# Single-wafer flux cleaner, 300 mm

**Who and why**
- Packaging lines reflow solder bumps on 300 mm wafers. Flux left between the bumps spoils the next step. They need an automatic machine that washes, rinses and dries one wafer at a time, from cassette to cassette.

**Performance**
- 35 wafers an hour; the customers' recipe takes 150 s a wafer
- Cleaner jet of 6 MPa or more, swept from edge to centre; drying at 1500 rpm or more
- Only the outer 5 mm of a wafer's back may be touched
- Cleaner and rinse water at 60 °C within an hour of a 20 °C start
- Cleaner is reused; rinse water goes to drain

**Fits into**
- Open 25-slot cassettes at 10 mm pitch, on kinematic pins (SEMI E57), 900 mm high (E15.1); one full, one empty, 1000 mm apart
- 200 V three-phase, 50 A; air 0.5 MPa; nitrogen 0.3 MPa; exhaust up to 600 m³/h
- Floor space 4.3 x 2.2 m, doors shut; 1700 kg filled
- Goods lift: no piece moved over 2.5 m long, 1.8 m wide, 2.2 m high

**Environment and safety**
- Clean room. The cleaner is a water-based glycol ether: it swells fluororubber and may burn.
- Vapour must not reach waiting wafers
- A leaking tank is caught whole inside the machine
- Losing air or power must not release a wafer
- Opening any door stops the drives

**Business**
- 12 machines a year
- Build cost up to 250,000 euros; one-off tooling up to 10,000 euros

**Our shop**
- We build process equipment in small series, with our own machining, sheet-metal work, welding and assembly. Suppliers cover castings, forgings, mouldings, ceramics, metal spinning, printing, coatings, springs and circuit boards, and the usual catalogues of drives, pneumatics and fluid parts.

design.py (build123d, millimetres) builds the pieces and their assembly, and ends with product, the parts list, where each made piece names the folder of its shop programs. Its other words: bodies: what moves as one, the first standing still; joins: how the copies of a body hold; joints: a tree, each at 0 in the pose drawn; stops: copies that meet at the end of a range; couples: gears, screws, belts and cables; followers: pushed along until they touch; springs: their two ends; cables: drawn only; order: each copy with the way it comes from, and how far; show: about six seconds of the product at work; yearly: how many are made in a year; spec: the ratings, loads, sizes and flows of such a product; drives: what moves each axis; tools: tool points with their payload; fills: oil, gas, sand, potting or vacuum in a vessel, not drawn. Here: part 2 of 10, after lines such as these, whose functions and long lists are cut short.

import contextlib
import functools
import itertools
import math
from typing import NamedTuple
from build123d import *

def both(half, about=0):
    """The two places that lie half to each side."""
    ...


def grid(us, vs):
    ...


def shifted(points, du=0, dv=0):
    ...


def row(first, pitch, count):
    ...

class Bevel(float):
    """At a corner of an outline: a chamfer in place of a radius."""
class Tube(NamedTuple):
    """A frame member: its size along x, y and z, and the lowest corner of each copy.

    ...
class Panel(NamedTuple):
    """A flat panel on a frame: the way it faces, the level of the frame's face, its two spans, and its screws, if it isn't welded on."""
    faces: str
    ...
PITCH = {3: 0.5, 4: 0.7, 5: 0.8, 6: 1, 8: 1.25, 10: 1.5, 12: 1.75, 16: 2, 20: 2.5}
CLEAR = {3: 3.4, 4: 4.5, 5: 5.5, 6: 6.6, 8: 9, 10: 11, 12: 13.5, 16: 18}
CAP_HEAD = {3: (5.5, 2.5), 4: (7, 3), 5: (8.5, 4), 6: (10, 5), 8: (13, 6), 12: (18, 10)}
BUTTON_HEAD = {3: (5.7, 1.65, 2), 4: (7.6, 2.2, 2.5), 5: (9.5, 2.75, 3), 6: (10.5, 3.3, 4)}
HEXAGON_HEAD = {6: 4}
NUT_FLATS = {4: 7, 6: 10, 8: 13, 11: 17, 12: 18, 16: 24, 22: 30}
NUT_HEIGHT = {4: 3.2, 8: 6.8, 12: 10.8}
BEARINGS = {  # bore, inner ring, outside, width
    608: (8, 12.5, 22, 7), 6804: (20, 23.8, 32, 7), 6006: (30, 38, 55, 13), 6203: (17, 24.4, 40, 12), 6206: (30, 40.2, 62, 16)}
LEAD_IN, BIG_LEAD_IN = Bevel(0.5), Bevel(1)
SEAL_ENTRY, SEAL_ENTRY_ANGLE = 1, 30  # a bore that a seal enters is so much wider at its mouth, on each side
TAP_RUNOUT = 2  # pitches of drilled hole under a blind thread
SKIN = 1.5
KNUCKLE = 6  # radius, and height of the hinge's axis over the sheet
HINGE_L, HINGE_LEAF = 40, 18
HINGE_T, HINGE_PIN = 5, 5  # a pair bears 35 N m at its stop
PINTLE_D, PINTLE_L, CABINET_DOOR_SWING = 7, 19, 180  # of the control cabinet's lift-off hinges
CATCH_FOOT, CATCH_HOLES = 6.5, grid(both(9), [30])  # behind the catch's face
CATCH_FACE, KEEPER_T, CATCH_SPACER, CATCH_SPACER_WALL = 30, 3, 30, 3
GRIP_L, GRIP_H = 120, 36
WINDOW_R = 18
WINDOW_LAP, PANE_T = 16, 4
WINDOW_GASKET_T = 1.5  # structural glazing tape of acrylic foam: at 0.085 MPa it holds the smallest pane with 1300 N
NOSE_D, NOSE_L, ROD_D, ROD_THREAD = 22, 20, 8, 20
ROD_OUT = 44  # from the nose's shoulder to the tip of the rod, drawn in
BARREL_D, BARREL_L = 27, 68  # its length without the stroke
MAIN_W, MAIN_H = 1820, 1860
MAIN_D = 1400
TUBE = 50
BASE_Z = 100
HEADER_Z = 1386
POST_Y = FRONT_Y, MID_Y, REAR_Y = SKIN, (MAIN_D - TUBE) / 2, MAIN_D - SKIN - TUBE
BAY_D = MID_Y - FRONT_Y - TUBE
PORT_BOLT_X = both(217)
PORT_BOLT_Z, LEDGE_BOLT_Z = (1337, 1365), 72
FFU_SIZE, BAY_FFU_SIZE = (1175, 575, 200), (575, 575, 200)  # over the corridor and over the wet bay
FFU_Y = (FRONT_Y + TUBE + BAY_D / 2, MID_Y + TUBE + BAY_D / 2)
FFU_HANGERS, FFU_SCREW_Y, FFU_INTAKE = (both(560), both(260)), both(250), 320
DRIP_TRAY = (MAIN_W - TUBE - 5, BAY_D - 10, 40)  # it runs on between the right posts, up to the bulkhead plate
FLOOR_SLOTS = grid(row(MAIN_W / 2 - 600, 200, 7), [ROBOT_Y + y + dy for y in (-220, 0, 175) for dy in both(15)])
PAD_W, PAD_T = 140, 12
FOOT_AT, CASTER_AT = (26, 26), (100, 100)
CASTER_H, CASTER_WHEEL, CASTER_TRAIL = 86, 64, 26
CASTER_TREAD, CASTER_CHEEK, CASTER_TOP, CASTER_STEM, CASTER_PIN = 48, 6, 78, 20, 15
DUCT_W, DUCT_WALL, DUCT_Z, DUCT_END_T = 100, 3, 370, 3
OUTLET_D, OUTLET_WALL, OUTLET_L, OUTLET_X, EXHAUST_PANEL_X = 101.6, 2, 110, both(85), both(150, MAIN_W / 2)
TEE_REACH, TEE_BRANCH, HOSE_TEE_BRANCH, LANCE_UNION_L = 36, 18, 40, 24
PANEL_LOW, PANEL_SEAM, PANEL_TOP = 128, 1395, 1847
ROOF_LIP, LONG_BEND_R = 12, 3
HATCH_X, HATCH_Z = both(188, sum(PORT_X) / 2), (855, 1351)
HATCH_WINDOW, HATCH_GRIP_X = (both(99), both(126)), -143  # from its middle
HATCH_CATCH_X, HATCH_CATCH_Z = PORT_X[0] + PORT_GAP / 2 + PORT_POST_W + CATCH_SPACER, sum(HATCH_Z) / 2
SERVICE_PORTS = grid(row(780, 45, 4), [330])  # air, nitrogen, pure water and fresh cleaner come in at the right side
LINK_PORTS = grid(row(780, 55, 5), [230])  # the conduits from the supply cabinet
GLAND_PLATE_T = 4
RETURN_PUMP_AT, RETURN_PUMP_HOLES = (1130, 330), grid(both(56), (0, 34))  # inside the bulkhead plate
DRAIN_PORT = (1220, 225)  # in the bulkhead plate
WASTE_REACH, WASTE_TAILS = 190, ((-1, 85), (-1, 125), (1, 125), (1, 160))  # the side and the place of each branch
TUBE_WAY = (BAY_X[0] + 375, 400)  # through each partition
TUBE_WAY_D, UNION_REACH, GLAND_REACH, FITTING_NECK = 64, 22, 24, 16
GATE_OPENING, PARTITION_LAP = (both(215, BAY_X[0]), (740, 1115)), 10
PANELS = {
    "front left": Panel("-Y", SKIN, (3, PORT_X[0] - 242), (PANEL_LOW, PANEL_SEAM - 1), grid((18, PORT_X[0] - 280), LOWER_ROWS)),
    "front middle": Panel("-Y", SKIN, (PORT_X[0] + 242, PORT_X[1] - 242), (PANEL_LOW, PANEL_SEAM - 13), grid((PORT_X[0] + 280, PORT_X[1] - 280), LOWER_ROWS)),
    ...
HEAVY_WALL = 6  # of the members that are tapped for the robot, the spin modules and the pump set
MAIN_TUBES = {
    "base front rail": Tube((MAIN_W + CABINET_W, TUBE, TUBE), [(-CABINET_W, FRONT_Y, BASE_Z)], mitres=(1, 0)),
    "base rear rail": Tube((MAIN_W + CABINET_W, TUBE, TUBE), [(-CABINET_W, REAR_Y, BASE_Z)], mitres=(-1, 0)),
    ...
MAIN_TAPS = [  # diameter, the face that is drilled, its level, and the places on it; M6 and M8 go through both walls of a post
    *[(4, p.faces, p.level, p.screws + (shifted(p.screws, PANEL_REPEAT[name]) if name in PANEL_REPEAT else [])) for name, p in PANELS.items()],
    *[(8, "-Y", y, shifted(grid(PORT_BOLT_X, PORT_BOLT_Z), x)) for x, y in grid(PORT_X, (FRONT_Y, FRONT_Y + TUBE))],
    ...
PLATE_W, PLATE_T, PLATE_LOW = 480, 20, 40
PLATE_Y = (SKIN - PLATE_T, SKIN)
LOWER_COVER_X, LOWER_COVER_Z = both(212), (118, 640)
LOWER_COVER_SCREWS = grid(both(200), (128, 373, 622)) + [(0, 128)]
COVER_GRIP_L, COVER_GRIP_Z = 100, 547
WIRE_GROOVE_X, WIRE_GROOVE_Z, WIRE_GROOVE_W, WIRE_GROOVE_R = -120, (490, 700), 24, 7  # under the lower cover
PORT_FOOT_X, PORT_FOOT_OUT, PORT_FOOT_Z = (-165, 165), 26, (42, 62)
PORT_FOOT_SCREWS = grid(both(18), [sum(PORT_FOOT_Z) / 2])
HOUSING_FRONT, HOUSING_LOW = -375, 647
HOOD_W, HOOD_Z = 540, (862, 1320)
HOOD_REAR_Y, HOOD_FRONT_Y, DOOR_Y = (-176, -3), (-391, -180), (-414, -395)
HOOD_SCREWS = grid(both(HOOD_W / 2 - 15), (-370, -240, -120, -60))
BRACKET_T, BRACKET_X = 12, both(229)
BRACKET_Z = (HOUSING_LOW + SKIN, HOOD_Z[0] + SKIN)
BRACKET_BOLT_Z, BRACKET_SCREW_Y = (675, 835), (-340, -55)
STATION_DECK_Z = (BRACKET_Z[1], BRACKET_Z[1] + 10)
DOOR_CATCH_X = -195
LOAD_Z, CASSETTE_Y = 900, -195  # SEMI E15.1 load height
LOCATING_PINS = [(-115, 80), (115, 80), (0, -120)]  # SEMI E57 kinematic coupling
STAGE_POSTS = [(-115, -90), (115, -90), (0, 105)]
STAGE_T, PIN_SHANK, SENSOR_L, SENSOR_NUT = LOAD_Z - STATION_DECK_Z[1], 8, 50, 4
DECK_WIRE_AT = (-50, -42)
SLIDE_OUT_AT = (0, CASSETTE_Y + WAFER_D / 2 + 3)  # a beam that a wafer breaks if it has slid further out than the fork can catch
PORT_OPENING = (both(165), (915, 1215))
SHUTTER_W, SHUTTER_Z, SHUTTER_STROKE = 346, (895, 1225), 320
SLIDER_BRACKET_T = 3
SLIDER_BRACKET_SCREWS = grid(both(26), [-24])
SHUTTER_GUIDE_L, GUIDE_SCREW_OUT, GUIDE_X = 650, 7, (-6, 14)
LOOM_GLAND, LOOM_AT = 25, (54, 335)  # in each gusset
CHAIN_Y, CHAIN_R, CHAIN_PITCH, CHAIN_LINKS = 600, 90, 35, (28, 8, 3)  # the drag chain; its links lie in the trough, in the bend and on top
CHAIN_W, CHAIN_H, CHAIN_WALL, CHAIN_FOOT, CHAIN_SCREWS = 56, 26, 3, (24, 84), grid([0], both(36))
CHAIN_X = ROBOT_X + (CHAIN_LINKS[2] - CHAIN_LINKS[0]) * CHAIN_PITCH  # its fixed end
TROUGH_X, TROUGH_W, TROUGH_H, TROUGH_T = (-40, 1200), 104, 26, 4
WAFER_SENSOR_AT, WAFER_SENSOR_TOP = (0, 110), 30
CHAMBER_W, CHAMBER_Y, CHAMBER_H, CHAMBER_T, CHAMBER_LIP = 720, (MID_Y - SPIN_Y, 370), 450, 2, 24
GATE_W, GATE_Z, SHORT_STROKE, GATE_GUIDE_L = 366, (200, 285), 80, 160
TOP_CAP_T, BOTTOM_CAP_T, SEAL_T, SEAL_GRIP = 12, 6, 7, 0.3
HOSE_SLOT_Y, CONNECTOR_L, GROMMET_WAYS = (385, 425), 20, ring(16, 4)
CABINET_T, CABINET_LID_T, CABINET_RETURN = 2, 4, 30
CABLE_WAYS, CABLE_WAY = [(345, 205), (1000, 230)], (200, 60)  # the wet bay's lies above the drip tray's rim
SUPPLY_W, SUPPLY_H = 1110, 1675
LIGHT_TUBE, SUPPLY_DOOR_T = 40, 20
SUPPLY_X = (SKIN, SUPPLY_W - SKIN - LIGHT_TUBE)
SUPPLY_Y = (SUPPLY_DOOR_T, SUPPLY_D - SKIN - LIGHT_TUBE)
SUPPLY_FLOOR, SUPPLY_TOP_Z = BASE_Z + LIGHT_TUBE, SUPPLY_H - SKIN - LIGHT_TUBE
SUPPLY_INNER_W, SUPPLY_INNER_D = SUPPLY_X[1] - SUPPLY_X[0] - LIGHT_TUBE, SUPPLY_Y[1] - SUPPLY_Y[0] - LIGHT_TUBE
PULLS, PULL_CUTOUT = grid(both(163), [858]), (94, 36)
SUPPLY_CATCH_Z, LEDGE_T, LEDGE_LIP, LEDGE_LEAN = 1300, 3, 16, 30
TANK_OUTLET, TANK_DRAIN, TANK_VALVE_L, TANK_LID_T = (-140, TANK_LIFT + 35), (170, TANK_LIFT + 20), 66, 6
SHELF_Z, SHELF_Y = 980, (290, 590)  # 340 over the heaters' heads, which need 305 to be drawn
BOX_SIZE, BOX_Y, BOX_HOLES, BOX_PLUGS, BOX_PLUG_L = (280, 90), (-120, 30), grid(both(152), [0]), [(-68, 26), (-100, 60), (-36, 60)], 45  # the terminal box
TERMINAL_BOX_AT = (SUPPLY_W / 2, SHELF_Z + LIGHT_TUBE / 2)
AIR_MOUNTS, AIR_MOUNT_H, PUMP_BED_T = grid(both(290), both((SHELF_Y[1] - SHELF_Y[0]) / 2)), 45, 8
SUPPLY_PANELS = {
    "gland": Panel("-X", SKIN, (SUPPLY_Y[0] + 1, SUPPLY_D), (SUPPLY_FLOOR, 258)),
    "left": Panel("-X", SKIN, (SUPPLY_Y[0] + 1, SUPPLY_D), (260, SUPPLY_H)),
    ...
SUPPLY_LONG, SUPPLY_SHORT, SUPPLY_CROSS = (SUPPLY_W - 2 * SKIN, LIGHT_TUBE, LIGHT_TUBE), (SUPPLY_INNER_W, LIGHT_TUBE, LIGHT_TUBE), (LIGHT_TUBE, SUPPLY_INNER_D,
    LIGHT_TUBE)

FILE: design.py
SUPPLY_TUBES = {
    "supply base rail": Tube(SUPPLY_LONG, [(SKIN, y, BASE_Z) for y in SUPPLY_Y], mitres=(1, 1)),
    "supply base end": Tube((LIGHT_TUBE, SUPPLY_INNER_D + 2 * LIGHT_TUBE, LIGHT_TUBE), [(x, SUPPLY_Y[0], BASE_Z) for x in SUPPLY_X], mitres=(1, 1)),
    "supply cross rail": Tube(SUPPLY_CROSS, [(x, SUPPLY_Y[0] + LIGHT_TUBE, z)
        for z, x in grid([BASE_Z], row(SKIN, (SUPPLY_X[1] - SKIN) / 3, 3)[1:]) + grid((SHELF_Z, SUPPLY_TOP_Z), SUPPLY_X)]),
    "supply post": Tube((LIGHT_TUBE, LIGHT_TUBE, SUPPLY_TOP_Z + LIGHT_TUBE - SUPPLY_FLOOR), [(x, y, SUPPLY_FLOOR) for x, y in grid(SUPPLY_X, SUPPLY_Y)]),
    "supply rail": Tube(SUPPLY_SHORT, [(SKIN + LIGHT_TUBE, y, z) for y, z in [(SUPPLY_Y[0], SUPPLY_FLOOR), *grid(SUPPLY_Y, [SUPPLY_TOP_Z])]]),
    "pump bearer": Tube(SUPPLY_SHORT, [(SKIN + LIGHT_TUBE, y - LIGHT_TUBE / 2, SHELF_Z) for y in SHELF_Y], HEAVY_WALL),
}
SUPPLY_CATCH_SCREWS = [(SKIN + KEEPER_T + v, SUPPLY_CATCH_Z + u) for u, v in CATCH_HOLES]
SUPPLY_TAPS = [
    *[(4, p.faces, p.level, p.screws) for p in SUPPLY_PANELS.values()],
    (4, "+X", SUPPLY_X[0] + LIGHT_TUBE, SUPPLY_CATCH_SCREWS),
    (4, "-X", SUPPLY_X[1], SUPPLY_CATCH_SCREWS),
    (6, "+Z", SHELF_Z + LIGHT_TUBE, shifted(AIR_MOUNTS, SUPPLY_W / 2, sum(SHELF_Y) / 2)),
    (6, "-Y", SHELF_Y[0] - LIGHT_TUBE / 2, shifted(BOX_HOLES, *TERMINAL_BOX_AT)),
]


# ======================================================================================================================
# Features. A sketch across Z is drawn in (x, y), across Y in (x, z), across X in (y, z); a span runs along that axis.
# ======================================================================================================================
CENTRE = [(0, 0)]


def raised(sketch, span, axis="Z", mode=Mode.ADD):
    low, high = sorted(span)
    plane = {"X": Plane.YZ.offset(low), "Y": Plane.XZ.offset(-high), "Z": Plane.XY.offset(low)}[axis]
    extrude(plane * sketch, high - low, dir=plane.z_dir, mode=mode)


def block(u, v, span, axis="Z", r=0, at=CENTRE, mode=Mode.ADD):
    with BuildSketch(mode=Mode.PRIVATE) as outline:
        with Locations(*shifted(at, sum(u) / 2, sum(v) / 2)):
            if r:
                RectangleRounded(abs(u[1] - u[0]), abs(v[1] - v[0]), r)
            else:
                Rectangle(abs(u[1] - u[0]), abs(v[1] - v[0]))
    raised(outline.sketch, span, axis, mode)


def window(u, v, span, axis="Z", r=0, at=CENTRE):
    block(u, v, span, axis, r, at, Mode.SUBTRACT)


def boss(d, span, at=CENTRE, axis="Z", mode=Mode.ADD):
    with BuildSketch(mode=Mode.PRIVATE) as outline:
        with Locations(*at):
            Circle(d / 2)
    raised(outline.sketch, span, axis, mode)


def holes(d, span, at=CENTRE, axis="Z"):
    boss(d, span, at, axis, Mode.SUBTRACT)


def tapped(d, span, at=CENTRE, axis="Z", pitch=None):
    """Blind threads from span[0] to span[1], with the tap drill's hole under them."""
    (mouth, floor), pitch = span, pitch or PITCH[d]
    holes(d, span, at, axis)
    holes(tap_drill(d, pitch), (floor, floor + math.copysign(TAP_RUNOUT * pitch, floor - mouth)), at, axis)


def tap_drill(d, pitch):
    return math.ceil(round(10 * (d - pitch), 3)) / 10


def drill_point(d, place, way):
    """The cone that a drill of 118 degrees leaves where it stops."""
    with BuildPart(mode=Mode.PRIVATE) as tip, Locations(Plane(place, z_dir=way)):
        Cone(d / 2, 0, 0.3 * d, align=(Align.CENTER, Align.CENTER, Align.MIN))
    add(tip.part, mode=Mode.SUBTRACT)


def seal_entry(d, place, way):
    """The cone that leads a seal into a bore."""
    with BuildPart(mode=Mode.PRIVATE) as mouth, Locations(Plane(place, z_dir=way)):
        Cone(d / 2 + SEAL_ENTRY, d / 2, SEAL_ENTRY / math.tan(math.radians(SEAL_ENTRY_ANGLE)), align=(Align.CENTER, Align.CENTER, Align.MIN))
    add(mouth.part, mode=Mode.SUBTRACT)


def slots(length, width, span, at=CENTRE, axis="Z", angle=0):
    with BuildSketch(mode=Mode.PRIVATE) as outline:
        with Locations(*at):
            SlotOverall(length, width, rotation=angle)
    raised(outline.sketch, span, axis, Mode.SUBTRACT)


def hexagon(flats, span, axis="Z", mode=Mode.ADD):
    with BuildSketch(mode=Mode.PRIVATE) as outline:
        RegularPolygon(flats / 2, 6, major_radius=False)
    raised(outline.sketch, span, axis, mode)


def polygon(corners):
    """A sketch through corners (u, v), or (u, v, radius or Bevel) where they are rounded or chamfered."""
    with BuildSketch(mode=Mode.PRIVATE) as outline:
        Polygon(*[corner[:2] for corner in corners], align=None)
        for u, v, size in (corner for corner in corners if len(corner) == 3):
            (chamfer if isinstance(size, Bevel) else fillet)(outline.vertices().sort_by_distance((u, v, 0))[0], size)
    return outline.sketch


def prism(corners, span, axis="Z", mode=Mode.ADD):
    raised(polygon(corners), span, axis, mode)


def turned(profile, mode=Mode.ADD):
    """A profile of corners (r, z), revolved about Z."""
    revolve(Plane.XZ * polygon(profile), Axis.Z, mode=mode)


def strip(line, t, r):
    """The section of a sheet that lies to the left of a line, with bends of inside radius r."""
    points = [Vector(*point) for point in line]
    ways = [(b - a).normalized() for a, b in zip(points, points[1:])]
    lefts = [Vector(-way.Y, way.X) for way in ways]
    near, far = [line[0]], [tuple(points[0] + lefts[0] * t)[:2]]
    for point, a, b in zip(points[1:], lefts, lefts[1:]):
        mitre = point + (a + b) * (t / (1 + a.dot(b)))
        turns_left = a.cross(b).Z > 0
        near.append((point.X, point.Y, r + t if turns_left else r))
        far.append((mitre.X, mitre.Y, r if turns_left else r + t))
    return [*near, line[-1], tuple(points[-1] + lefts[-1] * t)[:2], *far[::-1]]


def folded(line, t, span, axis="Z", r=None):
    """Sheet from the brake: it lies to the left of the line, and its bends have the inside radius r, or one thickness."""
    prism(strip(line, t, r or t), span, axis)


def pan(u, v, depth, t, end_depth=None, r=None):
    """Sheet on z = 0 with four flanges folded up, and relieved corners."""
    ends, relief = end_depth or depth, t + (r or t)
    folded([(u[0], depth), (u[0], 0), (u[1], 0), (u[1], depth)], t, (v[0] + relief, v[1] - relief), "Y", r)
    folded([(v[0], ends), (v[0], 0), (v[1], 0), (v[1], ends)], t, (u[0] + relief, u[1] - relief), "X", r)


def bent_rod(points, d, radius, bore=0):
    with BuildLine(mode=Mode.PRIVATE) as path:
        FilletPolyline(*points, radius=radius)
    with BuildSketch(Plane(points[0], z_dir=Vector(*points[1]) - Vector(*points[0])), mode=Mode.PRIVATE) as section:
        Circle(d / 2)
        if bore:
            Circle(bore / 2, mode=Mode.SUBTRACT)
    sweep(section.sketch, path.wire())


def point(axis, level, u, v):
    return {"X": (level, u, v), "Y": (u, level, v), "Z": (u, v, level)}[axis[-1]]


# ======================================================================================================================
# The parts list: each piece takes its name from its function.
# ======================================================================================================================
PIECES = {}

MIRROR = ("stainless steel 304", "polished stainless steel")
STAINLESS = ("stainless steel 304", "stainless steel")
WETTED = ("stainless steel 316L", "polished stainless steel")
ALUMINIUM = ("aluminium 6061-T6", "anodised aluminium")
CREAM = ("steel DC01", "#d6cfb4 paint")
GALVANISED = ("galvanised steel DX51D", "zinc steel")
PEEK = ("PEEK", "#b9a582 plastic")
ALUMINA = ("ceramic Al2O3", "white ceramic")
POLYETHYLENE = ("UHMW-PE", "white plastic")
EPDM = ("rubber EPDM", "black rubber")  # for seals that the cleaner wets: its glycol ether swells FKM, which is kept for air
FOAM = ("foam", "black rubber")  # closed-cell acrylic, adhesive on both faces
SMOKED_ACRYLIC = ("acrylic", "smoked clear")


def listed(maker, entry, name=None):
    maker.piece = name or maker.__name__.removeprefix("make_").replace("_", " ").capitalize()
    PIECES[maker.piece] = entry
    return maker


def made(stock, **more):
    return lambda maker: listed(maker, {"folder": maker.__name__.removeprefix("make_"), "material": stock[0], "finish": stock[1], **more})


def bought(sold_as, finish, grams, material="stainless steel 304", **more):
    return lambda maker: listed(maker, {"bought": sold_as, "finish": finish, "material": material, "grams": grams, **more})


def female(d, span, at=CENTRE, axis="Z", pitch=None, outside=False):
    return [{"male": outside, "d": d, "pitch": pitch or PITCH[d], "from": point(axis, span[0], *p), "to": point(axis, span[1], *p)} for p in at]


def male(d, span, at=CENTRE, axis="Z", pitch=None):
    return female(d, span, at, axis, pitch, True)


# ======================================================================================================================
# Standard parts
# ======================================================================================================================
def make_cap_screw(d, length):
    head, key = CAP_HEAD[d]
    with BuildPart() as screw:
        boss(d, (-length, 0))
        boss(head, (0, d))
        hexagon(key, (d / 2, d), mode=Mode.SUBTRACT)
    return screw.part


def make_hexagon_screw(d, length):
    with BuildPart() as screw:
        boss(d, (-length, 0))
        hexagon(NUT_FLATS[d], (0, HEXAGON_HEAD[d]))
    return screw.part


def make_button_screw(d, length):
    head, height, key = BUTTON_HEAD[d]
    with BuildPart() as screw:
        turned([(0, -length), (d / 2, -length), (d / 2, 0), (head / 2, 0), (head / 2, 0.2 * height), (0.4 * d, height), (0, height)])
        hexagon(key, (0.4 * height, height), mode=Mode.SUBTRACT)
    return screw.part


def make_set_screw(d, length):
    with BuildPart() as screw:
        turned([(0, -length), (0.38 * d, -length), (d / 2, 0.12 * d - length), (d / 2, 0), (0, 0)])
        hexagon(d / 2, (-d / 2, 0), mode=Mode.SUBTRACT)
    return screw.part


def make_nut(d, height):
    with BuildPart() as nut:
        hexagon(NUT_FLATS[d], (0, height))
        holes(d, (0, height))
    return nut.part


def make_sleeve(bore, d, length):
    with BuildPart() as sleeve:
        boss(d, (0, length))
        holes(bore, (0, length))
    return sleeve.part


def coil(spring):
    return make_sleeve(spring.d - 2 * spring.wire, spring.d, spring.fitted)


def make_o_ring(bore, cord):
    with BuildPart() as seal:
        Torus((bore + cord) / 2, cord / 2)
    return seal.part


def make_bearing_ring(seat, track, width):
    """The corners at its seat clear the fillet of a shoulder."""
    with BuildPart() as race:
        turned([(track / 2, 0), (seat / 2, 0, Bevel(0.3)), (seat / 2, width, Bevel(0.3)), (track / 2, width)])
    return race.part


def lip_seal(shaft, seat):
    """ISO 6194. Its lip looks up, toward the liquid, and is drawn into the shaft as far as its spring presses it."""
    lip, rim = (shaft - SEAL_GRIP) / 2, (seat + SEAL_GRIP) / 2
    with BuildPart() as seal:
        turned([(lip + 1, 0), (rim, 0, LEAD_IN), (rim, SEAL_T, LEAD_IN), (rim - 1.8, SEAL_T), (rim - 1.8, 2), (lip + 2.4, 2), (lip + 2.4, 6), (lip + 0.8, 6),
            (lip, 5.2), (lip, 4.6), (lip + 1, 2)])
    return seal.part


@functools.cache
def standard(name, sold_as, maker, *sizes):
    return listed(functools.partial(maker, *sizes), {"bought": sold_as, "material": STAINLESS[0], "finish": STAINLESS[1]}, name)


def cap(d, length):
    return standard(f"Cap screw M{d}x{length}", f"ISO4762 M{d}x{length}", make_cap_screw, d, length)


def bolt(d, length):
    """Threaded up to its head, so that it holds in both walls of a post."""
    return standard(f"Hexagon screw M{d}x{length}", f"ISO4017 M{d}x{length}", make_hexagon_screw, d, length)


def button(d, length):
    return standard(f"Button screw M{d}x{length}", f"ISO7380 M{d}x{length}", make_button_screw, d, length)


def grub(d, length):
    return standard(f"Set screw M{d}x{length}", f"ISO4026 M{d}x{length}", make_set_screw, d, length)


def nut(d):
    return standard(f"Nut M{d}", f"ISO4032 M{d}", make_nut, d, NUT_HEIGHT[d])


def thin_nut(d):
    return standard(f"Thin nut M{d}", f"ISO4035 M{d}", make_nut, d, d / 2)


def inner_ring(code):
    bore, race, _, width = BEARINGS[code]
    return standard(f"Bearing {code} inner ring", f"BEARING {code}", make_bearing_ring, bore, race, width)


def outer_ring(code):
    _, race, outside, width = BEARINGS[code]
    return standard(f"Bearing {code} outer ring", f"BEARING {code}", make_bearing_ring, outside, race + 0.1, width)


# ======================================================================================================================
# Door hardware, feet, cylinders and fittings
# ======================================================================================================================
HINGE = "cast weld-on butt hinge 40, leaves 5, with 90 degree stop"


@bought(HINGE, "stainless steel", 50)
def make_hinge_fixed_leaf():
    """The pin stands along Z, the sheet lies at y = -KNUCKLE, and the door opens from +X to +Y."""
    with BuildPart() as leaf:
        block((-HINGE_LEAF, -KNUCKLE - 0.5), (-KNUCKLE, HINGE_T - KNUCKLE), both(HINGE_L / 2))
        for end in ((-HINGE_L / 2, -10), (10, HINGE_L / 2)):
            block((-KNUCKLE - 0.5, 0), (-KNUCKLE, HINGE_T - KNUCKLE), end)
            boss(2 * KNUCKLE, end)
            block((-HINGE_T, KNUCKLE - HINGE_T), (0, 15), end)
        for side in both(1):
            block((0, KNUCKLE), (0, 15), (side * (HINGE_L / 2 - 4), side * HINGE_L / 2))  # the door lands here as its leaf does
        boss(HINGE_PIN, both(HINGE_L / 2))
    return leaf.part


@bought(HINGE, "stainless steel", 35)
def make_hinge_moving_leaf():
    with BuildPart() as leaf:
        block((KNUCKLE + 0.5, HINGE_LEAF), (-KNUCKLE, HINGE_T - KNUCKLE), both(HINGE_L / 2 - 5))
        block((0, KNUCKLE + 0.5), (-KNUCKLE, HINGE_T - KNUCKLE), both(9.95))
        boss(2 * KNUCKLE, both(9.95))
        holes(HINGE_PIN + 0.1, both(9.95))
    return leaf.part


LIFT_OFF_HINGE = "weld-on lift-off block hinge 40 for either hand, opening 180 degrees"


def hinge_block(side):
    """Half of a hinge whose pin stands along Z: toward +X over z = 0 (side 1), or toward -X under it (-1)."""
    span = (0, side * HINGE_L / 2)
    block((0, side * HINGE_LEAF), both(KNUCKLE), span)
    boss(2 * KNUCKLE, span)


@bought(LIFT_OFF_HINGE, CREAM[1], 48, "mild steel S235")
def make_hinge_pintle():
    pin = PINTLE_D / 2 - 0.05
    with BuildPart() as half:
        hinge_block(-1)
        turned([(0, 0), (pin, 0), (pin, PINTLE_L, BIG_LEAD_IN), (0, PINTLE_L)])
    return half.part


@bought(LIFT_OFF_HINGE, CREAM[1], 36, "mild steel S235")
def make_hinge_socket():
    with BuildPart() as half:
        hinge_block(1)
        holes(PINTLE_D, (0, HINGE_L / 2))
    return half.part


@bought("magnet catch 20 N with inductive safety door switch 24 V", "black plastic", 45, "PBT-GF30")
def make_door_catch():
    """It stands on z = 0, and both holds and senses the steel that lies at y = 0: a keeper, or a door of mild steel."""
    with BuildPart() as catch:
        block(both(CATCH_FACE / 2), (0, 22), (0, CATCH_FACE))
        block(both(CATCH_FACE / 2), (22, 38), (0, CATCH_FOOT))
        holes(CLEAR[4], (0, CATCH_FOOT), CATCH_HOLES)
    return catch.part


@made(("stainless steel 430", "stainless steel"))
def make_door_keeper():
    """Ferritic, since no magnet holds a door of 304. It is welded inside the door, before the catch's face."""
    with BuildPart() as keeper:
        block(both(CATCH_FACE / 2), (0, CATCH_FACE), (-KEEPER_T, 0), "Y", r=2)
    return keeper.part


@made(STAINLESS)
def make_catch_spacer():
    """A length of box tube on the post, under z = 0; it brings the hatch's catch wholly behind the hatch."""
    across, high, span = (10, 10 + CATCH_SPACER), (-CATCH_SPACER, 0), both(CATCH_FACE / 2)
    with BuildPart() as spacer:
        block(across, high, span, "X", r=CATCH_SPACER_WALL + 1)
        window(grown(across, -CATCH_SPACER_WALL), grown(high, -CATCH_SPACER_WALL), span, "X", r=1)
        holes(4, (-CATCH_SPACER_WALL, 0), CATCH_HOLES)
    return spacer.part


def bow(length, height, d, thread):
    with BuildPart() as handle:
        bent_rod([(0, -length / 2, 0), (0, -length / 2, height), (0, length / 2, height), (0, length / 2, 0)], d, d + 2)
        holes(thread, (0, 10), grid([0], both(length / 2)))
    return handle.part


@bought("bow handle 120, rod 10", "chrome", 105, threads=female(4, (0, 10), grid([0], both(GRIP_L / 2))))
def make_door_handle():
    return bow(GRIP_L, GRIP_H, 10, 4)


@bought("bow handle 100, rod 7", "chrome", 42, threads=female(4, (0, 10), grid([0], both(COVER_GRIP_L / 2))))
def make_cover_handle():
    return bow(COVER_GRIP_L, 26, 7, 4)


@bought("ISO10511 M4", "stainless steel", 1)
def make_self_locking_nut():
    """Its nylon ring locks it where it is set."""
    with BuildPart() as locking:
        hexagon(NUT_FLATS[4], (0, NUT_HEIGHT[4]))
        boss(6.6, (0, 5))
        holes(4, (0, 5))
    return locking.part


@bought("levelling foot M16x130, base 60, with lock nut", "stainless steel", 410, threads=male(16, (BASE_Z - PAD_T, 130)))
def make_levelling_foot():
    with BuildPart() as foot:
        turned([(0, 0), (30, 0), (30, 6), (18, 16), (18, 28), (8, 28), (8, 130), (0, 130)])
        hexagon(32, (28, 42))
        hexagon(NUT_FLATS[16], (BASE_Z - PAD_T - 8, BASE_Z - PAD_T))  # the lock nut is drawn in one with it
    return foot.part


@bought("levelling foot M12x130, base 50", "stainless steel", 210, threads=male(12, (24, 130)))
def make_station_foot():
    with BuildPart() as foot:
        turned([(0, 0), (25, 0), (25, 6), (12, 17), (6, 17), (6, 130), (0, 130)])
        hexagon(18, (17, 24))
    return foot.part


CASTER_AXLE = [(CASTER_TRAIL, CASTER_WHEEL / 2 - CASTER_H)]


@bought("low heavy-duty swivel caster 64 x 48 with stem M20, 600 kg", "stainless steel", 1270, threads=male(CASTER_STEM, (0, PAD_T)))
def make_caster():
    """Its top plate bears on the pad at z = 0."""
    (axle_x, axle_z), inside = CASTER_AXLE[0], CASTER_TREAD / 2 + 2
    with BuildPart() as wheel:
        boss(CASTER_WHEEL, both(CASTER_TREAD / 2), CASTER_AXLE, "Y")
        fillet(wheel.edges().filter_by(GeomType.CIRCLE), 4)
    with BuildPart() as caster:
        prism([(-24, -12), (26, -12), (axle_x + 18, axle_z - 15, 12), (axle_x - 15, axle_z - 15, 12)], both(inside + CASTER_CHEEK), "Y")
        window((-30, 60), both(inside), (-CASTER_H, -12 - CASTER_CHEEK))
        add(wheel.part)
        boss(CASTER_PIN, both(inside + CASTER_CHEEK + 2), CASTER_AXLE, "Y")
        boss(CASTER_TOP, (-12, 0))
        boss(CASTER_STEM, (0, PAD_T))
    return caster.part


def barrel(stroke):
    """An air cylinder's case: the nose's shoulder lies at z = 0, and the rod leaves along +Z.

    The sprung pin of its end lock, at -X, holds the rod out without air; pressure at the front port draws it back."""
    end = -BARREL_L - stroke
    with BuildPart() as case:
        boss(BARREL_D, (end, 0))
        boss(NOSE_D, (0, NOSE_L))
        boss(10, (0, 22), grid([0], (end + 10, -10)), "X")
        boss(15, (-24, 0), [(0, -12)], "X")
        holes(20, (-40 - stroke, -22))
        holes(ROD_D + 0.1, (-22, NOSE_L))
    return case.part


def piston_rod(stroke):
    """Its rod, drawn in."""
    with BuildPart() as rod:
        boss(19.9, (-40 - stroke, -22 - stroke))
        boss(ROD_D, (-22 - stroke, ROD_OUT))
    return rod.part


NOSE_THREAD = male(NOSE_D, (0, NOSE_L), pitch=1.5)
ROD_END = male(ROD_D, (ROD_OUT - ROD_THREAD, ROD_OUT))
LONG_CYLINDER = "air cylinder ISO 6432 20x320 with spring-applied end lock and reed switches"


@bought(LONG_CYLINDER, "stainless steel", 330, threads=NOSE_THREAD)
def make_long_cylinder_case():
    return barrel(SHUTTER_STROKE)


@bought(LONG_CYLINDER, "chrome", 170, threads=ROD_END)
def make_long_cylinder_rod():
    return piston_rod(SHUTTER_STROKE)


@bought("cylinder mounting nut M22x1.5", "stainless steel", 22, threads=female(NOSE_D, (0, 7), pitch=1.5))
def make_nose_nut():
    return make_nut(NOSE_D, 7)


def bulkhead(hole, flats, reach, bore, ways=CENTRE):
    """A fitting through a panel that lies under z = 0."""
    with BuildPart() as fitting:
        boss(hole, (-FITTING_NECK, 0))
        hexagon(flats, (0, 7))
        boss(flats - 2, (7, reach))
        holes(bore, (-FITTING_NECK, reach), ways)
    return fitting.part


def lock_nut(thread, flats):
    with BuildPart() as ring_nut:
        hexagon(flats, (0, 5))
        holes(thread, (0, 5))
    return ring_nut.part


@bought("bulkhead union M16x1 for tube 12", "stainless steel", 40, "stainless steel 316", threads=male(16, (0, -FITTING_NECK), pitch=1))
def make_bulkhead_union():
    return bulkhead(16, 21, UNION_REACH, 9)


GLAND_THREAD, GLAND_WAYS = male(32, (0, -FITTING_NECK), pitch=1.5), both(6.5)


@bought("conduit gland M32x1.5 with a sealing insert for two lines", "black plastic", 36, "PA6", threads=GLAND_THREAD)
def make_conduit_gland():
    return bulkhead(32, 38, GLAND_REACH, 11.5, grid([0], GLAND_WAYS))


@bought("hose bulkhead M32x1.5 for hose 25", "black plastic", 30, "PP", threads=GLAND_THREAD)
def make_hose_bulkhead():
    return bulkhead(32, 38, GLAND_REACH, 20)


@bought("cable gland M25x1.5 with strain relief", "nickel", 55, "brass CW617N", threads=male(LOOM_GLAND, (0, -FITTING_NECK), pitch=1.5))
def make_loom_gland():
    return bulkhead(LOOM_GLAND, 29, GLAND_REACH, 18)


@bought("weld-in drain valve, metal seated, with a hose tail for 12", "stainless steel", 120, "stainless steel 316L")
def make_tank_drain():
    """It also shuts a tank off from its feed pump."""
    with BuildPart() as valve:
        turned([(4.5, -SKIN), (8.2, -SKIN), (8.2, 0), (10, 0), (10, 22), (13, 22), (13, 46), (6, 46), (6, TANK_VALVE_L), (4.5, TANK_VALVE_L)])
        boss(10, (8, 34), [(0, 34)], "Y")
        boss(32, (34, 42), [(0, 34)], "Y")
    return valve.part


def tee(d, bore, reach, branch):
    """Its run stands on z = 0, and its branch leaves along -X."""
    for size, mode in ((d, Mode.ADD), (bore, Mode.SUBTRACT)):
        boss(size, (0, reach), mode=mode)
        boss(size - 1, (-branch, 0), [(0, reach / 2)], "X", mode)


@bought("male run tee M10x1 for tube 12", "stainless steel", 45, "stainless steel 316", threads=male(10, (0, -8), pitch=1))
def make_run_tee():
    with BuildPart() as fitting:
        boss(10, (-8, 0))
        hexagon(17, (0, 6))
        tee(16, 7, TEE_REACH, TEE_BRANCH)
        holes(7, (-8, 0))
    return fitting.part


@bought("hose manifold with five tails 25 and a socket M32x1.5, PVDF", "white plastic", 75, "PVDF", threads=female(32, (0, 18), pitch=1.5))
def make_waste_manifold():
    """Takes both diverters' waste, both chambers' floor drains and the exhaust header's drain to the one outlet."""
    with BuildPart() as fitting:
        boss(39, (0, 22))
        for size, mode in ((26, Mode.ADD), (20, Mode.SUBTRACT)):
            boss(size, (0, WASTE_REACH), mode=mode)
            for side, z in WASTE_TAILS:
                boss(size - 1, (0, side * HOSE_TEE_BRANCH), [(0, z)], "X", mode)
        holes(32, (0, 18))
    return fitting.part


def snap_bushing(size, t):
    """Shuts a slot or a round hole in a sheet that lies under z = 0. Each line is pushed through its membrane, which seals round it."""
    with BuildPart() as bushing:
        for more, span, mode in ((8, (0, 2), Mode.ADD), (-0.1, (-t - 2, 0), Mode.ADD), (1.2, (-t - 1, -t), Mode.ADD), (-6, (-t - 2, 1), Mode.SUBTRACT)):
            with BuildSketch(mode=Mode.PRIVATE) as outline:
                if size[0] > size[1]:
                    SlotOverall(size[0] + more, size[1] + more)
                else:
                    Circle((size[0] + more) / 2)
            raised(outline.sketch, span, mode=mode)
    return bushing.part


@bought("snap-in membrane cable entry 200 x 60, IP65, EPDM", "black rubber", 25, EPDM[0])
def make_cable_grommet():
    return snap_bushing(CABLE_WAY, CABINET_T)


@bought("snap-in membrane grommet for a hole of 64, IP65, EPDM", "black rubber", 9, EPDM[0])
def make_tube_grommet():
    return snap_bushing((TUBE_WAY_D, TUBE_WAY_D), SKIN)


@bought("rubber grommet for a hole of 32 and four hoses of 8, EPDM", "black rubber", 5, EPDM[0])
def make_hose_grommet():
    """In the chamber's wall, which lies under z = 0."""
    t = CHAMBER_T
    with BuildPart() as grommet:
        turned([(0, -t - 3), (15, -t - 3), (16.7, -t), (16, -t), (16, 0), (20, 0), (20, 3, BIG_LEAD_IN), (0, 3)])
        holes(7.8, (-t - 3, 3), GROMMET_WAYS)
    return grommet.part


# ======================================================================================================================
# Main frame and panels
# ======================================================================================================================
def member(tube, taps):
    """A sawn length of box tube from its lowest corner, drilled where a screw of the frame's pattern meets it."""
    along = tube.size.index(max(tube.size))
    wide, high = (size for k, size in enumerate(tube.size) if k != along)
    with BuildPart() as piece:
        block((0, wide), (0, high), (0, tube.size[along]), "XYZ"[along], r=tube.wall + 1)
        window((tube.wall, wide - tube.wall), (tube.wall, high - tube.wall), (0, tube.size[along]), "XYZ"[along], r=1)
        for end, back, side in zip((0, tube.size[along]), (wide, -wide), tube.mitres):
            if side:
                long, short = (0, wide)[::side]
                prism([corner[::-1] if along else corner for corner in ((end, long), (end + back, short), (end, short))], (0, high), mode=Mode.SUBTRACT)
        if tube.skim:
            window((0, tube.size[0]), (0, tube.size[1]), (high - tube.skim, high))
        corners = [corner for k, corner in enumerate(tube.corners) if k not in tube.turned]
        for d, face, level, places in taps:
            normal = "XYZ".index(face[1])
            spots = {tuple(round(a - b, 3) for a, b in zip(point(face, level, *place), corner)) for place in places for corner in corners}
            spots = sorted(spot for spot in spots if all(0 <= a <= size for a, size in zip(spot, tube.size)))
            if spots:
                holes(d, both(tube.wall + 1, spots[0][normal]), [spot[:normal] + spot[normal + 1:] for spot in spots], face[1])
    return piece.part


@made(STAINLESS)
def make_base_front_rail():
    return member(MAIN_TUBES["base front rail"], MAIN_TAPS)


@made(STAINLESS)
def make_base_rear_rail():
    return member(MAIN_TUBES["base rear rail"], MAIN_TAPS)


@made(STAINLESS)
def make_base_left_rail():
    return member(MAIN_TUBES["base left rail"], MAIN_TAPS)


@made(STAINLESS)
def make_cross_rail():
    return member(MAIN_TUBES["cross rail"], MAIN_TAPS)


@made(STAINLESS)
def make_middle_rail():
    return member(MAIN_TUBES["middle rail"], MAIN_TAPS)


@made(STAINLESS)
def make_bed_bearer():
    return member(MAIN_TUBES["bed bearer"], MAIN_TAPS)


@made(STAINLESS)
def make_tray_bearer():
    return member(MAIN_TUBES["tray bearer"], MAIN_TAPS)


@made(STAINLESS)
def make_front_left_post():
    return member(MAIN_TUBES["front left post"], MAIN_TAPS)


@made(STAINLESS)
def make_port_post():
    return member(MAIN_TUBES["port post"], MAIN_TAPS)


@made(STAINLESS)
def make_long_rail():
    return member(MAIN_TUBES["long rail"], MAIN_TAPS)


@made(STAINLESS)
def make_upper_post():
    return member(MAIN_TUBES["upper post"], MAIN_TAPS)


@made(STAINLESS)
def make_middle_centre_post():
    return member(MAIN_TUBES["middle centre post"], MAIN_TAPS)


@made(STAINLESS)
def make_middle_side_post():
    return member(MAIN_TUBES["middle side post"], MAIN_TAPS)


@made(STAINLESS)
def make_rear_left_post():
    return member(MAIN_TUBES["rear left post"], MAIN_TAPS)


@made(STAINLESS)
def make_rear_post():
    return member(MAIN_TUBES["rear post"], MAIN_TAPS)


@made(STAINLESS)
def make_front_deck_rail():
    return member(MAIN_TUBES["front deck rail"], MAIN_TAPS)


@made(STAINLESS)
def make_rear_deck_rail():
    return member(MAIN_TUBES["rear deck rail"], MAIN_TAPS)


@made(STAINLESS)
def make_tube_cap():
    """Closes a base rail."""
    with BuildPart() as lid:
        block(both(TUBE / 2 - 3), both(TUBE / 2 - 3), (0, 3), r=1)
    return lid.part


@made(STAINLESS, threads=female(16, (0, PAD_T), [FOOT_AT]) + female(CASTER_STEM, (0, PAD_T), [CASTER_AT]))
def make_corner_pad():
    with BuildPart() as pad:
        block((9, PAD_W), (9, PAD_W), (0, PAD_T), r=5)
        holes(16, (0, PAD_T), [FOOT_AT])
        holes(CASTER_STEM, (0, PAD_T), [CASTER_AT])
    return pad.part


@made(STAINLESS)
def make_port_ledge():
    """Hangs under the base rail, and takes the lower screws of a port plate."""
    with BuildPart() as ledge:
        block(grown(PORT_BOLT_X, 20), (-TUBE + 4, 0), (0, 8), "Y")
        holes(8, (0, 8), grid(PORT_BOLT_X, [LEDGE_BOLT_Z - BASE_Z]), "Y")
    return ledge.part


@made(STAINLESS)
def make_filter_hanger():
    with BuildPart() as hanger:
        block(both(TUBE / 2), both(BAY_D / 2), (0, 6))
        holes(CLEAR[6], (0, 6), grid([0], FFU_SCREW_Y))
    return hanger.part


def tray_body(size, bores=()):
    length, width, depth = size
    with BuildPart() as tray:
        folded([(-width / 2, depth), (-width / 2, 0), (width / 2, 0), (width / 2, depth)], SKIN, both(length / 2), "X", LONG_BEND_R)
        for d, places in bores:
            holes(d, (0, SKIN), places)
    return tray.part


def tray_end(size):
    """Fills the tray's section, and is seal-welded into it."""
    half, depth = size[1] / 2 - SKIN, size[2]
    with BuildPart() as end:
        prism([(-half, depth), (-half, SKIN, LONG_BEND_R), (half, SKIN, LONG_BEND_R), (half, depth)], both(SKIN / 2), "X")
    return end.part


@made(STAINLESS)
def make_drip_tray():
    return tray_body(DRIP_TRAY)


@made(STAINLESS)
def make_drip_tray_end():
    return tray_end(DRIP_TRAY)


@made(STAINLESS)
def make_corridor_floor():
    """Under the base rails; the clean air leaves through its slots."""
    front, span = FRONT_Y + TUBE / 2, (-SKIN, 0)
    with BuildPart() as floor:
        block(grown((0, MAIN_W), -TUBE / 2), (front, MID_Y + TUBE / 2), span, r=3)
        window(both(PAD_W + 2), both(PAD_W + 2), span, r=7, at=grid((0, MAIN_W), [SKIN]))
        window(both(80), both(4), span, r=3, at=FLOOR_SLOTS)
        holes(8, span, shifted(CHAIN_SCREWS, CHAIN_X, CHAIN_Y))
    return floor.part

@made(STAINLESS)
def make_loom_trough():
    """About the drag chain's fixed end."""
    half = TROUGH_W / 2
    with BuildPart() as trough:
        folded([(-half, TROUGH_H), (-half, 0), (half, 0), (half, TROUGH_H)], TROUGH_T, TROUGH_X, "X")
        holes(4, (0, TROUGH_T), CHAIN_SCREWS)
    return trough.part


FFU_DROP = 40  # from the roof to the filter units' tops


FFU_SCREWS = [grid(hangers, FFU_SCREW_Y) for hangers in FFU_HANGERS]


def filter_unit(size, screws):
    length, width, height = size
    with BuildPart() as unit:
        block(both(length / 2), both(width / 2), (-height, 0))
        window(both(length / 2 - 20), both(width / 2 - 20), (-height, 4 - height))
        boss(FFU_INTAKE + 20, (0, FFU_DROP - 1))
        for d in row(FFU_INTAKE, -24, 12):  # the intake's finger guard
            turned([(d / 2 - 9, FFU_DROP - 8), (d / 2, FFU_DROP - 8), (d / 2, FFU_DROP), (d / 2 - 9, FFU_DROP)], Mode.SUBTRACT)
        holes(6, (-17, 0), screws)
    return unit.part


@bought("fan filter unit 1175x575, ULPA cells changed from below, 200 V 120 W", "aluminium", 19000, "aluminium 5052-H32", threads=female(6, (0, -17), FFU_SCREWS[0]))
def make_fan_filter_unit():
    return filter_unit(FFU_SIZE, FFU_SCREWS[0])


@bought("fan filter unit 575x575, ULPA cell changed from below, 200 V 60 W", "aluminium", 11000, "aluminium 5052-H32", threads=female(6, (0, -17), FFU_SCREWS[1]))
def make_bay_filter_unit():
    return filter_unit(BAY_FFU_SIZE, FFU_SCREWS[1])


def flat_panel(panel, cutouts=(), bores=(), t=SKIN):
    """A panel from its lowest corner. cutouts: pairs of spans; bores: (diameter, places); both as they lie on the frame."""
    u0, v0 = panel.u[0], panel.v[0]
    span, axis = (0, t if panel.faces[0] == "+" else -t), panel.faces[1]
    with BuildPart() as sheet:
        block(panel.u, panel.v, span, axis, r=2, at=[(-u0, -v0)])
        for d, places in [(CLEAR[4], panel.screws), *bores]:
            if places:
                holes(d, span, shifted(places, -u0, -v0), axis)
        for u, v in cutouts:
            window(u, v, span, axis, r=3, at=[(-u0, -v0)])
    return sheet.part


def grown(span, by):
    return (span[0] - by, span[1] + by)


@made(MIRROR)
def make_front_left_panel():
    return flat_panel(PANELS["front left"])


@made(MIRROR)
def make_front_middle_panel():
    return flat_panel(PANELS["front middle"], cutouts=[(grown(HATCH_X, 4), grown(HATCH_Z, 4))])


@made(MIRROR)
def make_front_right_panel():
    return flat_panel(PANELS["front right"])


@made(MIRROR)
def make_front_upper_panel():
    return flat_panel(PANELS["front upper"])


@made(MIRROR)
def make_side_front_panel():
    return flat_panel(PANELS["side front"])


@made(MIRROR)
def make_side_rear_panel():
    return flat_panel(PANELS["side rear"])


BULKHEAD_TAPS = [(16, 1, SERVICE_PORTS), (32, 1.5, LINK_PORTS)]


@made(MIRROR, threads=[thread for d, pitch, places in BULKHEAD_TAPS
    for thread in female(d, (GLAND_PLATE_T, 0), shifted(places, -PANELS["bulkhead"].u[0], -PANEL_LOW), "X", pitch)])
def make_bulkhead_plate():
    """Welded to the wet bay's posts, and seal-welded to the drip tray's end. It takes every line and the drain, so that the side and rear panels come off freely."""
    bores = [(16, SERVICE_PORTS), (32, LINK_PORTS), (32.5, [DRAIN_PORT]), (4, shifted(RETURN_PUMP_HOLES, *RETURN_PUMP_AT))]
    return flat_panel(PANELS["bulkhead"], bores=bores, t=GLAND_PLATE_T)


@made(MIRROR)
def make_exhaust_panel():
    """Welded on between the two lower rear panels, round both outlets: the fab's ducts stay on in service."""
    return flat_panel(PANELS["exhaust"], bores=[(OUTLET_D + 2.4, shifted(DUCT_OUTLETS, MAIN_W / 2, DUCT_Z))])


@made(MIRROR)
def make_rear_lower_panel():
    return flat_panel(PANELS["rear lower"])


REAR_PULLS = [(MAIN_W / 4, 1400)]


@made(MIRROR)
def make_rear_upper_panel():
    return flat_panel(PANELS["rear upper"], cutouts=[(both(PULL_CUTOUT[0] / 2, x), both(PULL_CUTOUT[1] / 2, z)) for x, z in REAR_PULLS])


@made(MIRROR)
def make_partition():
    """Its corners are notched for the side rails."""
    panel = PANELS["partition"]
    notches = [(both(PARTITION_LAP, x), both(PARTITION_LAP, z)) for x, z in grid(panel.u, panel.v)]
    return flat_panel(panel, cutouts=[GATE_OPENING, *notches], bores=[(TUBE_WAY_D, [TUBE_WAY])])


@made(MIRROR)
def make_roof():
    with BuildPart() as roof:
        folded([(MAIN_D, SKIN - ROOF_LIP), (MAIN_D, SKIN), (0, SKIN), (0, SKIN - ROOF_LIP)], SKIN, (0, MAIN_W), "X", LONG_BEND_R)
        holes(CLEAR[4], (0, SKIN), PANELS["roof"].screws)
        holes(FFU_INTAKE, (0, SKIN), grid([MAIN_W / 2], FFU_Y))
    return roof.part


HATCH_W, HATCH_H = HATCH_X[1] - HATCH_X[0], HATCH_Z[1] - HATCH_Z[0]
HATCH_CATCH = Plane((HATCH_CATCH_X, SKIN + KEEPER_T, HATCH_CATCH_Z), x_dir=(0, 0, -1), z_dir=(1, 0, 0)).location


@made(MIRROR)
def make_hatch():
    with BuildPart() as hatch:
        block(both(HATCH_W / 2), both(HATCH_H / 2), (0, SKIN), "Y", r=3)
        window(*HATCH_WINDOW, (0, SKIN), "Y", r=WINDOW_R)
        holes(CLEAR[4], (0, SKIN), grid([HATCH_GRIP_X], both(GRIP_L / 2)), "Y")
    return hatch.part


def window_gasket(opening):
    span = (0, WINDOW_GASKET_T)
    with BuildPart() as gasket:
        block(*(grown(side, WINDOW_LAP) for side in opening), span, r=10)
        window(*opening, span, r=WINDOW_R)
    return gasket.part


def window_pane(opening):
    with BuildPart() as pane:
        block(*(grown(side, WINDOW_LAP) for side in opening), (0, PANE_T), r=10)
    return pane.part


@made(FOAM)
def make_hatch_window_gasket():
    return window_gasket(HATCH_WINDOW)


@made(SMOKED_ACRYLIC)
def make_hatch_window():
    return window_pane(HATCH_WINDOW)


# ======================================================================================================================
# Cassette station
# ======================================================================================================================
def guide_screws(length):
    return row(20, (length - 40) / (1 + length // 400), 2 + length // 400)


def slider_bracket_z(bottom, stroke):
    """The shoulder of the cylinder that holds a shutter or gate up by the tab at its bottom."""
    return bottom + 12 - ROD_OUT - stroke


PASSAGE_SENSOR_TOP = slider_bracket_z(GATE_Z[0], SHORT_STROKE) + SLIDER_BRACKET_T + WAFER_SENSOR_TOP


SHUTTER_GUIDE_Z = SHUTTER_Z[1] - SHUTTER_GUIDE_L
SHUTTER_GUIDE_SCREWS = shifted(grid(both(SHUTTER_W / 2 + GUIDE_SCREW_OUT), guide_screws(SHUTTER_GUIDE_L)), 0, SHUTTER_GUIDE_Z)


@made(ALUMINIUM)
def make_port_plate():
    front, back = PLATE_Y
    with BuildPart() as plate:
        block(both(PLATE_W / 2), (PLATE_LOW, HEADER_Z), PLATE_Y, "Y", r=10)
        window(*PORT_OPENING, PLATE_Y, "Y", r=12)
        window(both(180), (150, 506), PLATE_Y, "Y", r=12)
        window(both(WIRE_GROOVE_W / 2, WIRE_GROOVE_X), WIRE_GROOVE_Z, (front, front + PLATE_T / 2), "Y", r=WIRE_GROOVE_R)
        holes(20, PLATE_Y, [(0, COVER_GRIP_Z + COVER_GRIP_L / 2)], "Y")
        holes(CLEAR[8], PLATE_Y, grid(PORT_BOLT_X, (*PORT_BOLT_Z, LEDGE_BOLT_Z)), "Y")
        holes(12, PLATE_Y, [(0, 1354)], "Y")  # for the lifting shackle
        holes(CLEAR[6], PLATE_Y, grid(BRACKET_X, BRACKET_BOLT_Z), "Y")
        holes(11, (back - 7, back), grid(BRACKET_X, BRACKET_BOLT_Z), "Y")
        tapped(4, (front, front + 12), LOWER_COVER_SCREWS, "Y")
        holes(6, PLATE_Y, [place for x in PORT_FOOT_X for place in shifted(PORT_FOOT_SCREWS, x)], "Y")
        tapped(4, (back, back - 12), SHUTTER_GUIDE_SCREWS + shifted(SLIDER_BRACKET_SCREWS, 0, slider_bracket_z(SHUTTER_Z[0], SHUTTER_STROKE)), "Y")
    return plate.part


@made(MIRROR)
def make_lower_cover():
    return flat_panel(Panel("-Y", PLATE_Y[0], LOWER_COVER_X, LOWER_COVER_Z, LOWER_COVER_SCREWS), bores=[(CLEAR[4], grid([0], both(COVER_GRIP_L / 2, COVER_GRIP_Z)))])


@made(STAINLESS, threads=female(12, (0, PORT_FOOT_Z[1] - PORT_FOOT_Z[0]), [(0, -PORT_FOOT_OUT)]))
def make_foot_block():
    low, high = PORT_FOOT_Z
    with BuildPart() as lug:
        prism([(-28, 0), (-28, -40, 4), (28, -40, 4), (28, 0)], (0, high - low))
        holes(12, (0, high - low), [(0, -PORT_FOOT_OUT)])
        holes(CLEAR[6], (-40, 0), shifted(PORT_FOOT_SCREWS, 0, -low), "Y")
        holes(11, (-40, -28), shifted(PORT_FOOT_SCREWS, 0, -low), "Y")
    return lug.part


def washer_screw(length):
    head, key = CAP_HEAD[8]
    with BuildPart() as screw:
        boss(8, (2 - length, 0))
        boss(20, (0, 2))
        boss(head, (2, 10))
        hexagon(key, (6, 10), mode=Mode.SUBTRACT)
    return screw.part


@bought("cap screw M8x75 with captive washer 20 x 2", "stainless steel", 36, threads=male(8, (-2, -73)))
def make_port_screw():
    return washer_screw(75)


@bought("cap screw M8x30 with captive washer 20 x 2", "stainless steel", 19, threads=male(8, (-2, -28)))
def make_ledge_screw():
    return washer_screw(30)


@made(ALUMINIUM)
def make_stage_bracket():
    (front, back), (low, high) = (HOUSING_FRONT + SKIN, PLATE_Y[0]), BRACKET_Z
    with BuildPart() as bracket:
        block((front, back), BRACKET_Z, both(BRACKET_T / 2), "X")
        window((front + 40, back - 45), (low + 35, high - 40), both(BRACKET_T / 2), "X", r=30)
        tapped(6, (back, back - 16), grid([0], BRACKET_BOLT_Z), "Y")
        tapped(4, (low, low + 12), grid([0], BRACKET_SCREW_Y))
        tapped(5, (high, high - 14), grid([0], BRACKET_SCREW_Y))
    return bracket.part


@made(MIRROR)
def make_stage_housing():
    half = PLATE_W / 2
    with BuildPart() as housing:
        folded([(-half, PLATE_Y[0] - 0.5), (-half, HOUSING_FRONT), (half, HOUSING_FRONT), (half, PLATE_Y[0] - 0.5)], SKIN, (HOUSING_LOW, STATION_DECK_Z[0] - 0.5))
    return housing.part


@made(MIRROR)
def make_housing_floor():
    with BuildPart() as floor:
        block(both(PLATE_W / 2 - SKIN), (HOUSING_FRONT + SKIN, PLATE_Y[0] - 0.5), (0, SKIN), r=SKIN)
        holes(CLEAR[4], (0, SKIN), grid(BRACKET_X, BRACKET_SCREW_Y))
    return floor.part


DOOR_CATCH = Pos(DOOR_CATCH_X, DOOR_Y[0] + SKIN + KEEPER_T)


def carried(place, points):
    return [tuple((place * Pos(*p)).position)[:2] for p in points]


@made(ALUMINIUM, threads=female(12, (0, STATION_DECK_Z[1] - STATION_DECK_Z[0]), [SLIDE_OUT_AT], pitch=1))
def make_station_deck():
    span = (0, STATION_DECK_Z[1] - STATION_DECK_Z[0])
    with BuildPart() as deck:
        block(both(HOOD_W / 2 - 3.5), (HOOD_FRONT_Y[0], PLATE_Y[0]), span, r=3)
        holes(CLEAR[5], span, grid(BRACKET_X, BRACKET_SCREW_Y))
        holes(6, span, shifted(STAGE_POSTS, 0, CASSETTE_Y))
        holes(4, span, HOOD_SCREWS + carried(DOOR_CATCH, CATCH_HOLES))
        holes(40, span, [(0, CASSETTE_Y)])
        holes(20, span, [DECK_WIRE_AT])
        holes(12, span, [SLIDE_OUT_AT])
    return deck.part


@made(ALUMINIUM, threads=female(12, (0, -STAGE_T), pitch=1))
def make_stage_plate():
    """Its top is the load plane."""
    span = (-STAGE_T, 0)
    with BuildPart() as stage:
        prism([(-135, 125, 20), (-135, -105, 20), (0, -145, 60), (135, -105, 20), (135, 125, 20)], span)
        holes(PIN_SHANK, span, LOCATING_PINS)
        holes(CLEAR[6], span, STAGE_POSTS)
        holes(11, (-6.5, 0), STAGE_POSTS)
        holes(12, span)
    return stage.part


@made(WETTED)
def make_locating_pin():
    """SEMI E57: 12 across, 13 high, with a round end. Its shank is pressed into the stage."""
    shank = (PIN_SHANK + 0.03) / 2
    with BuildPart() as pin:
        turned([(0, -10), (shank, -10, LEAD_IN), (shank, 0), (6, 0), (6, 8.5, 5), (1.5, 13, 2), (0, 13)])
    return pin.part
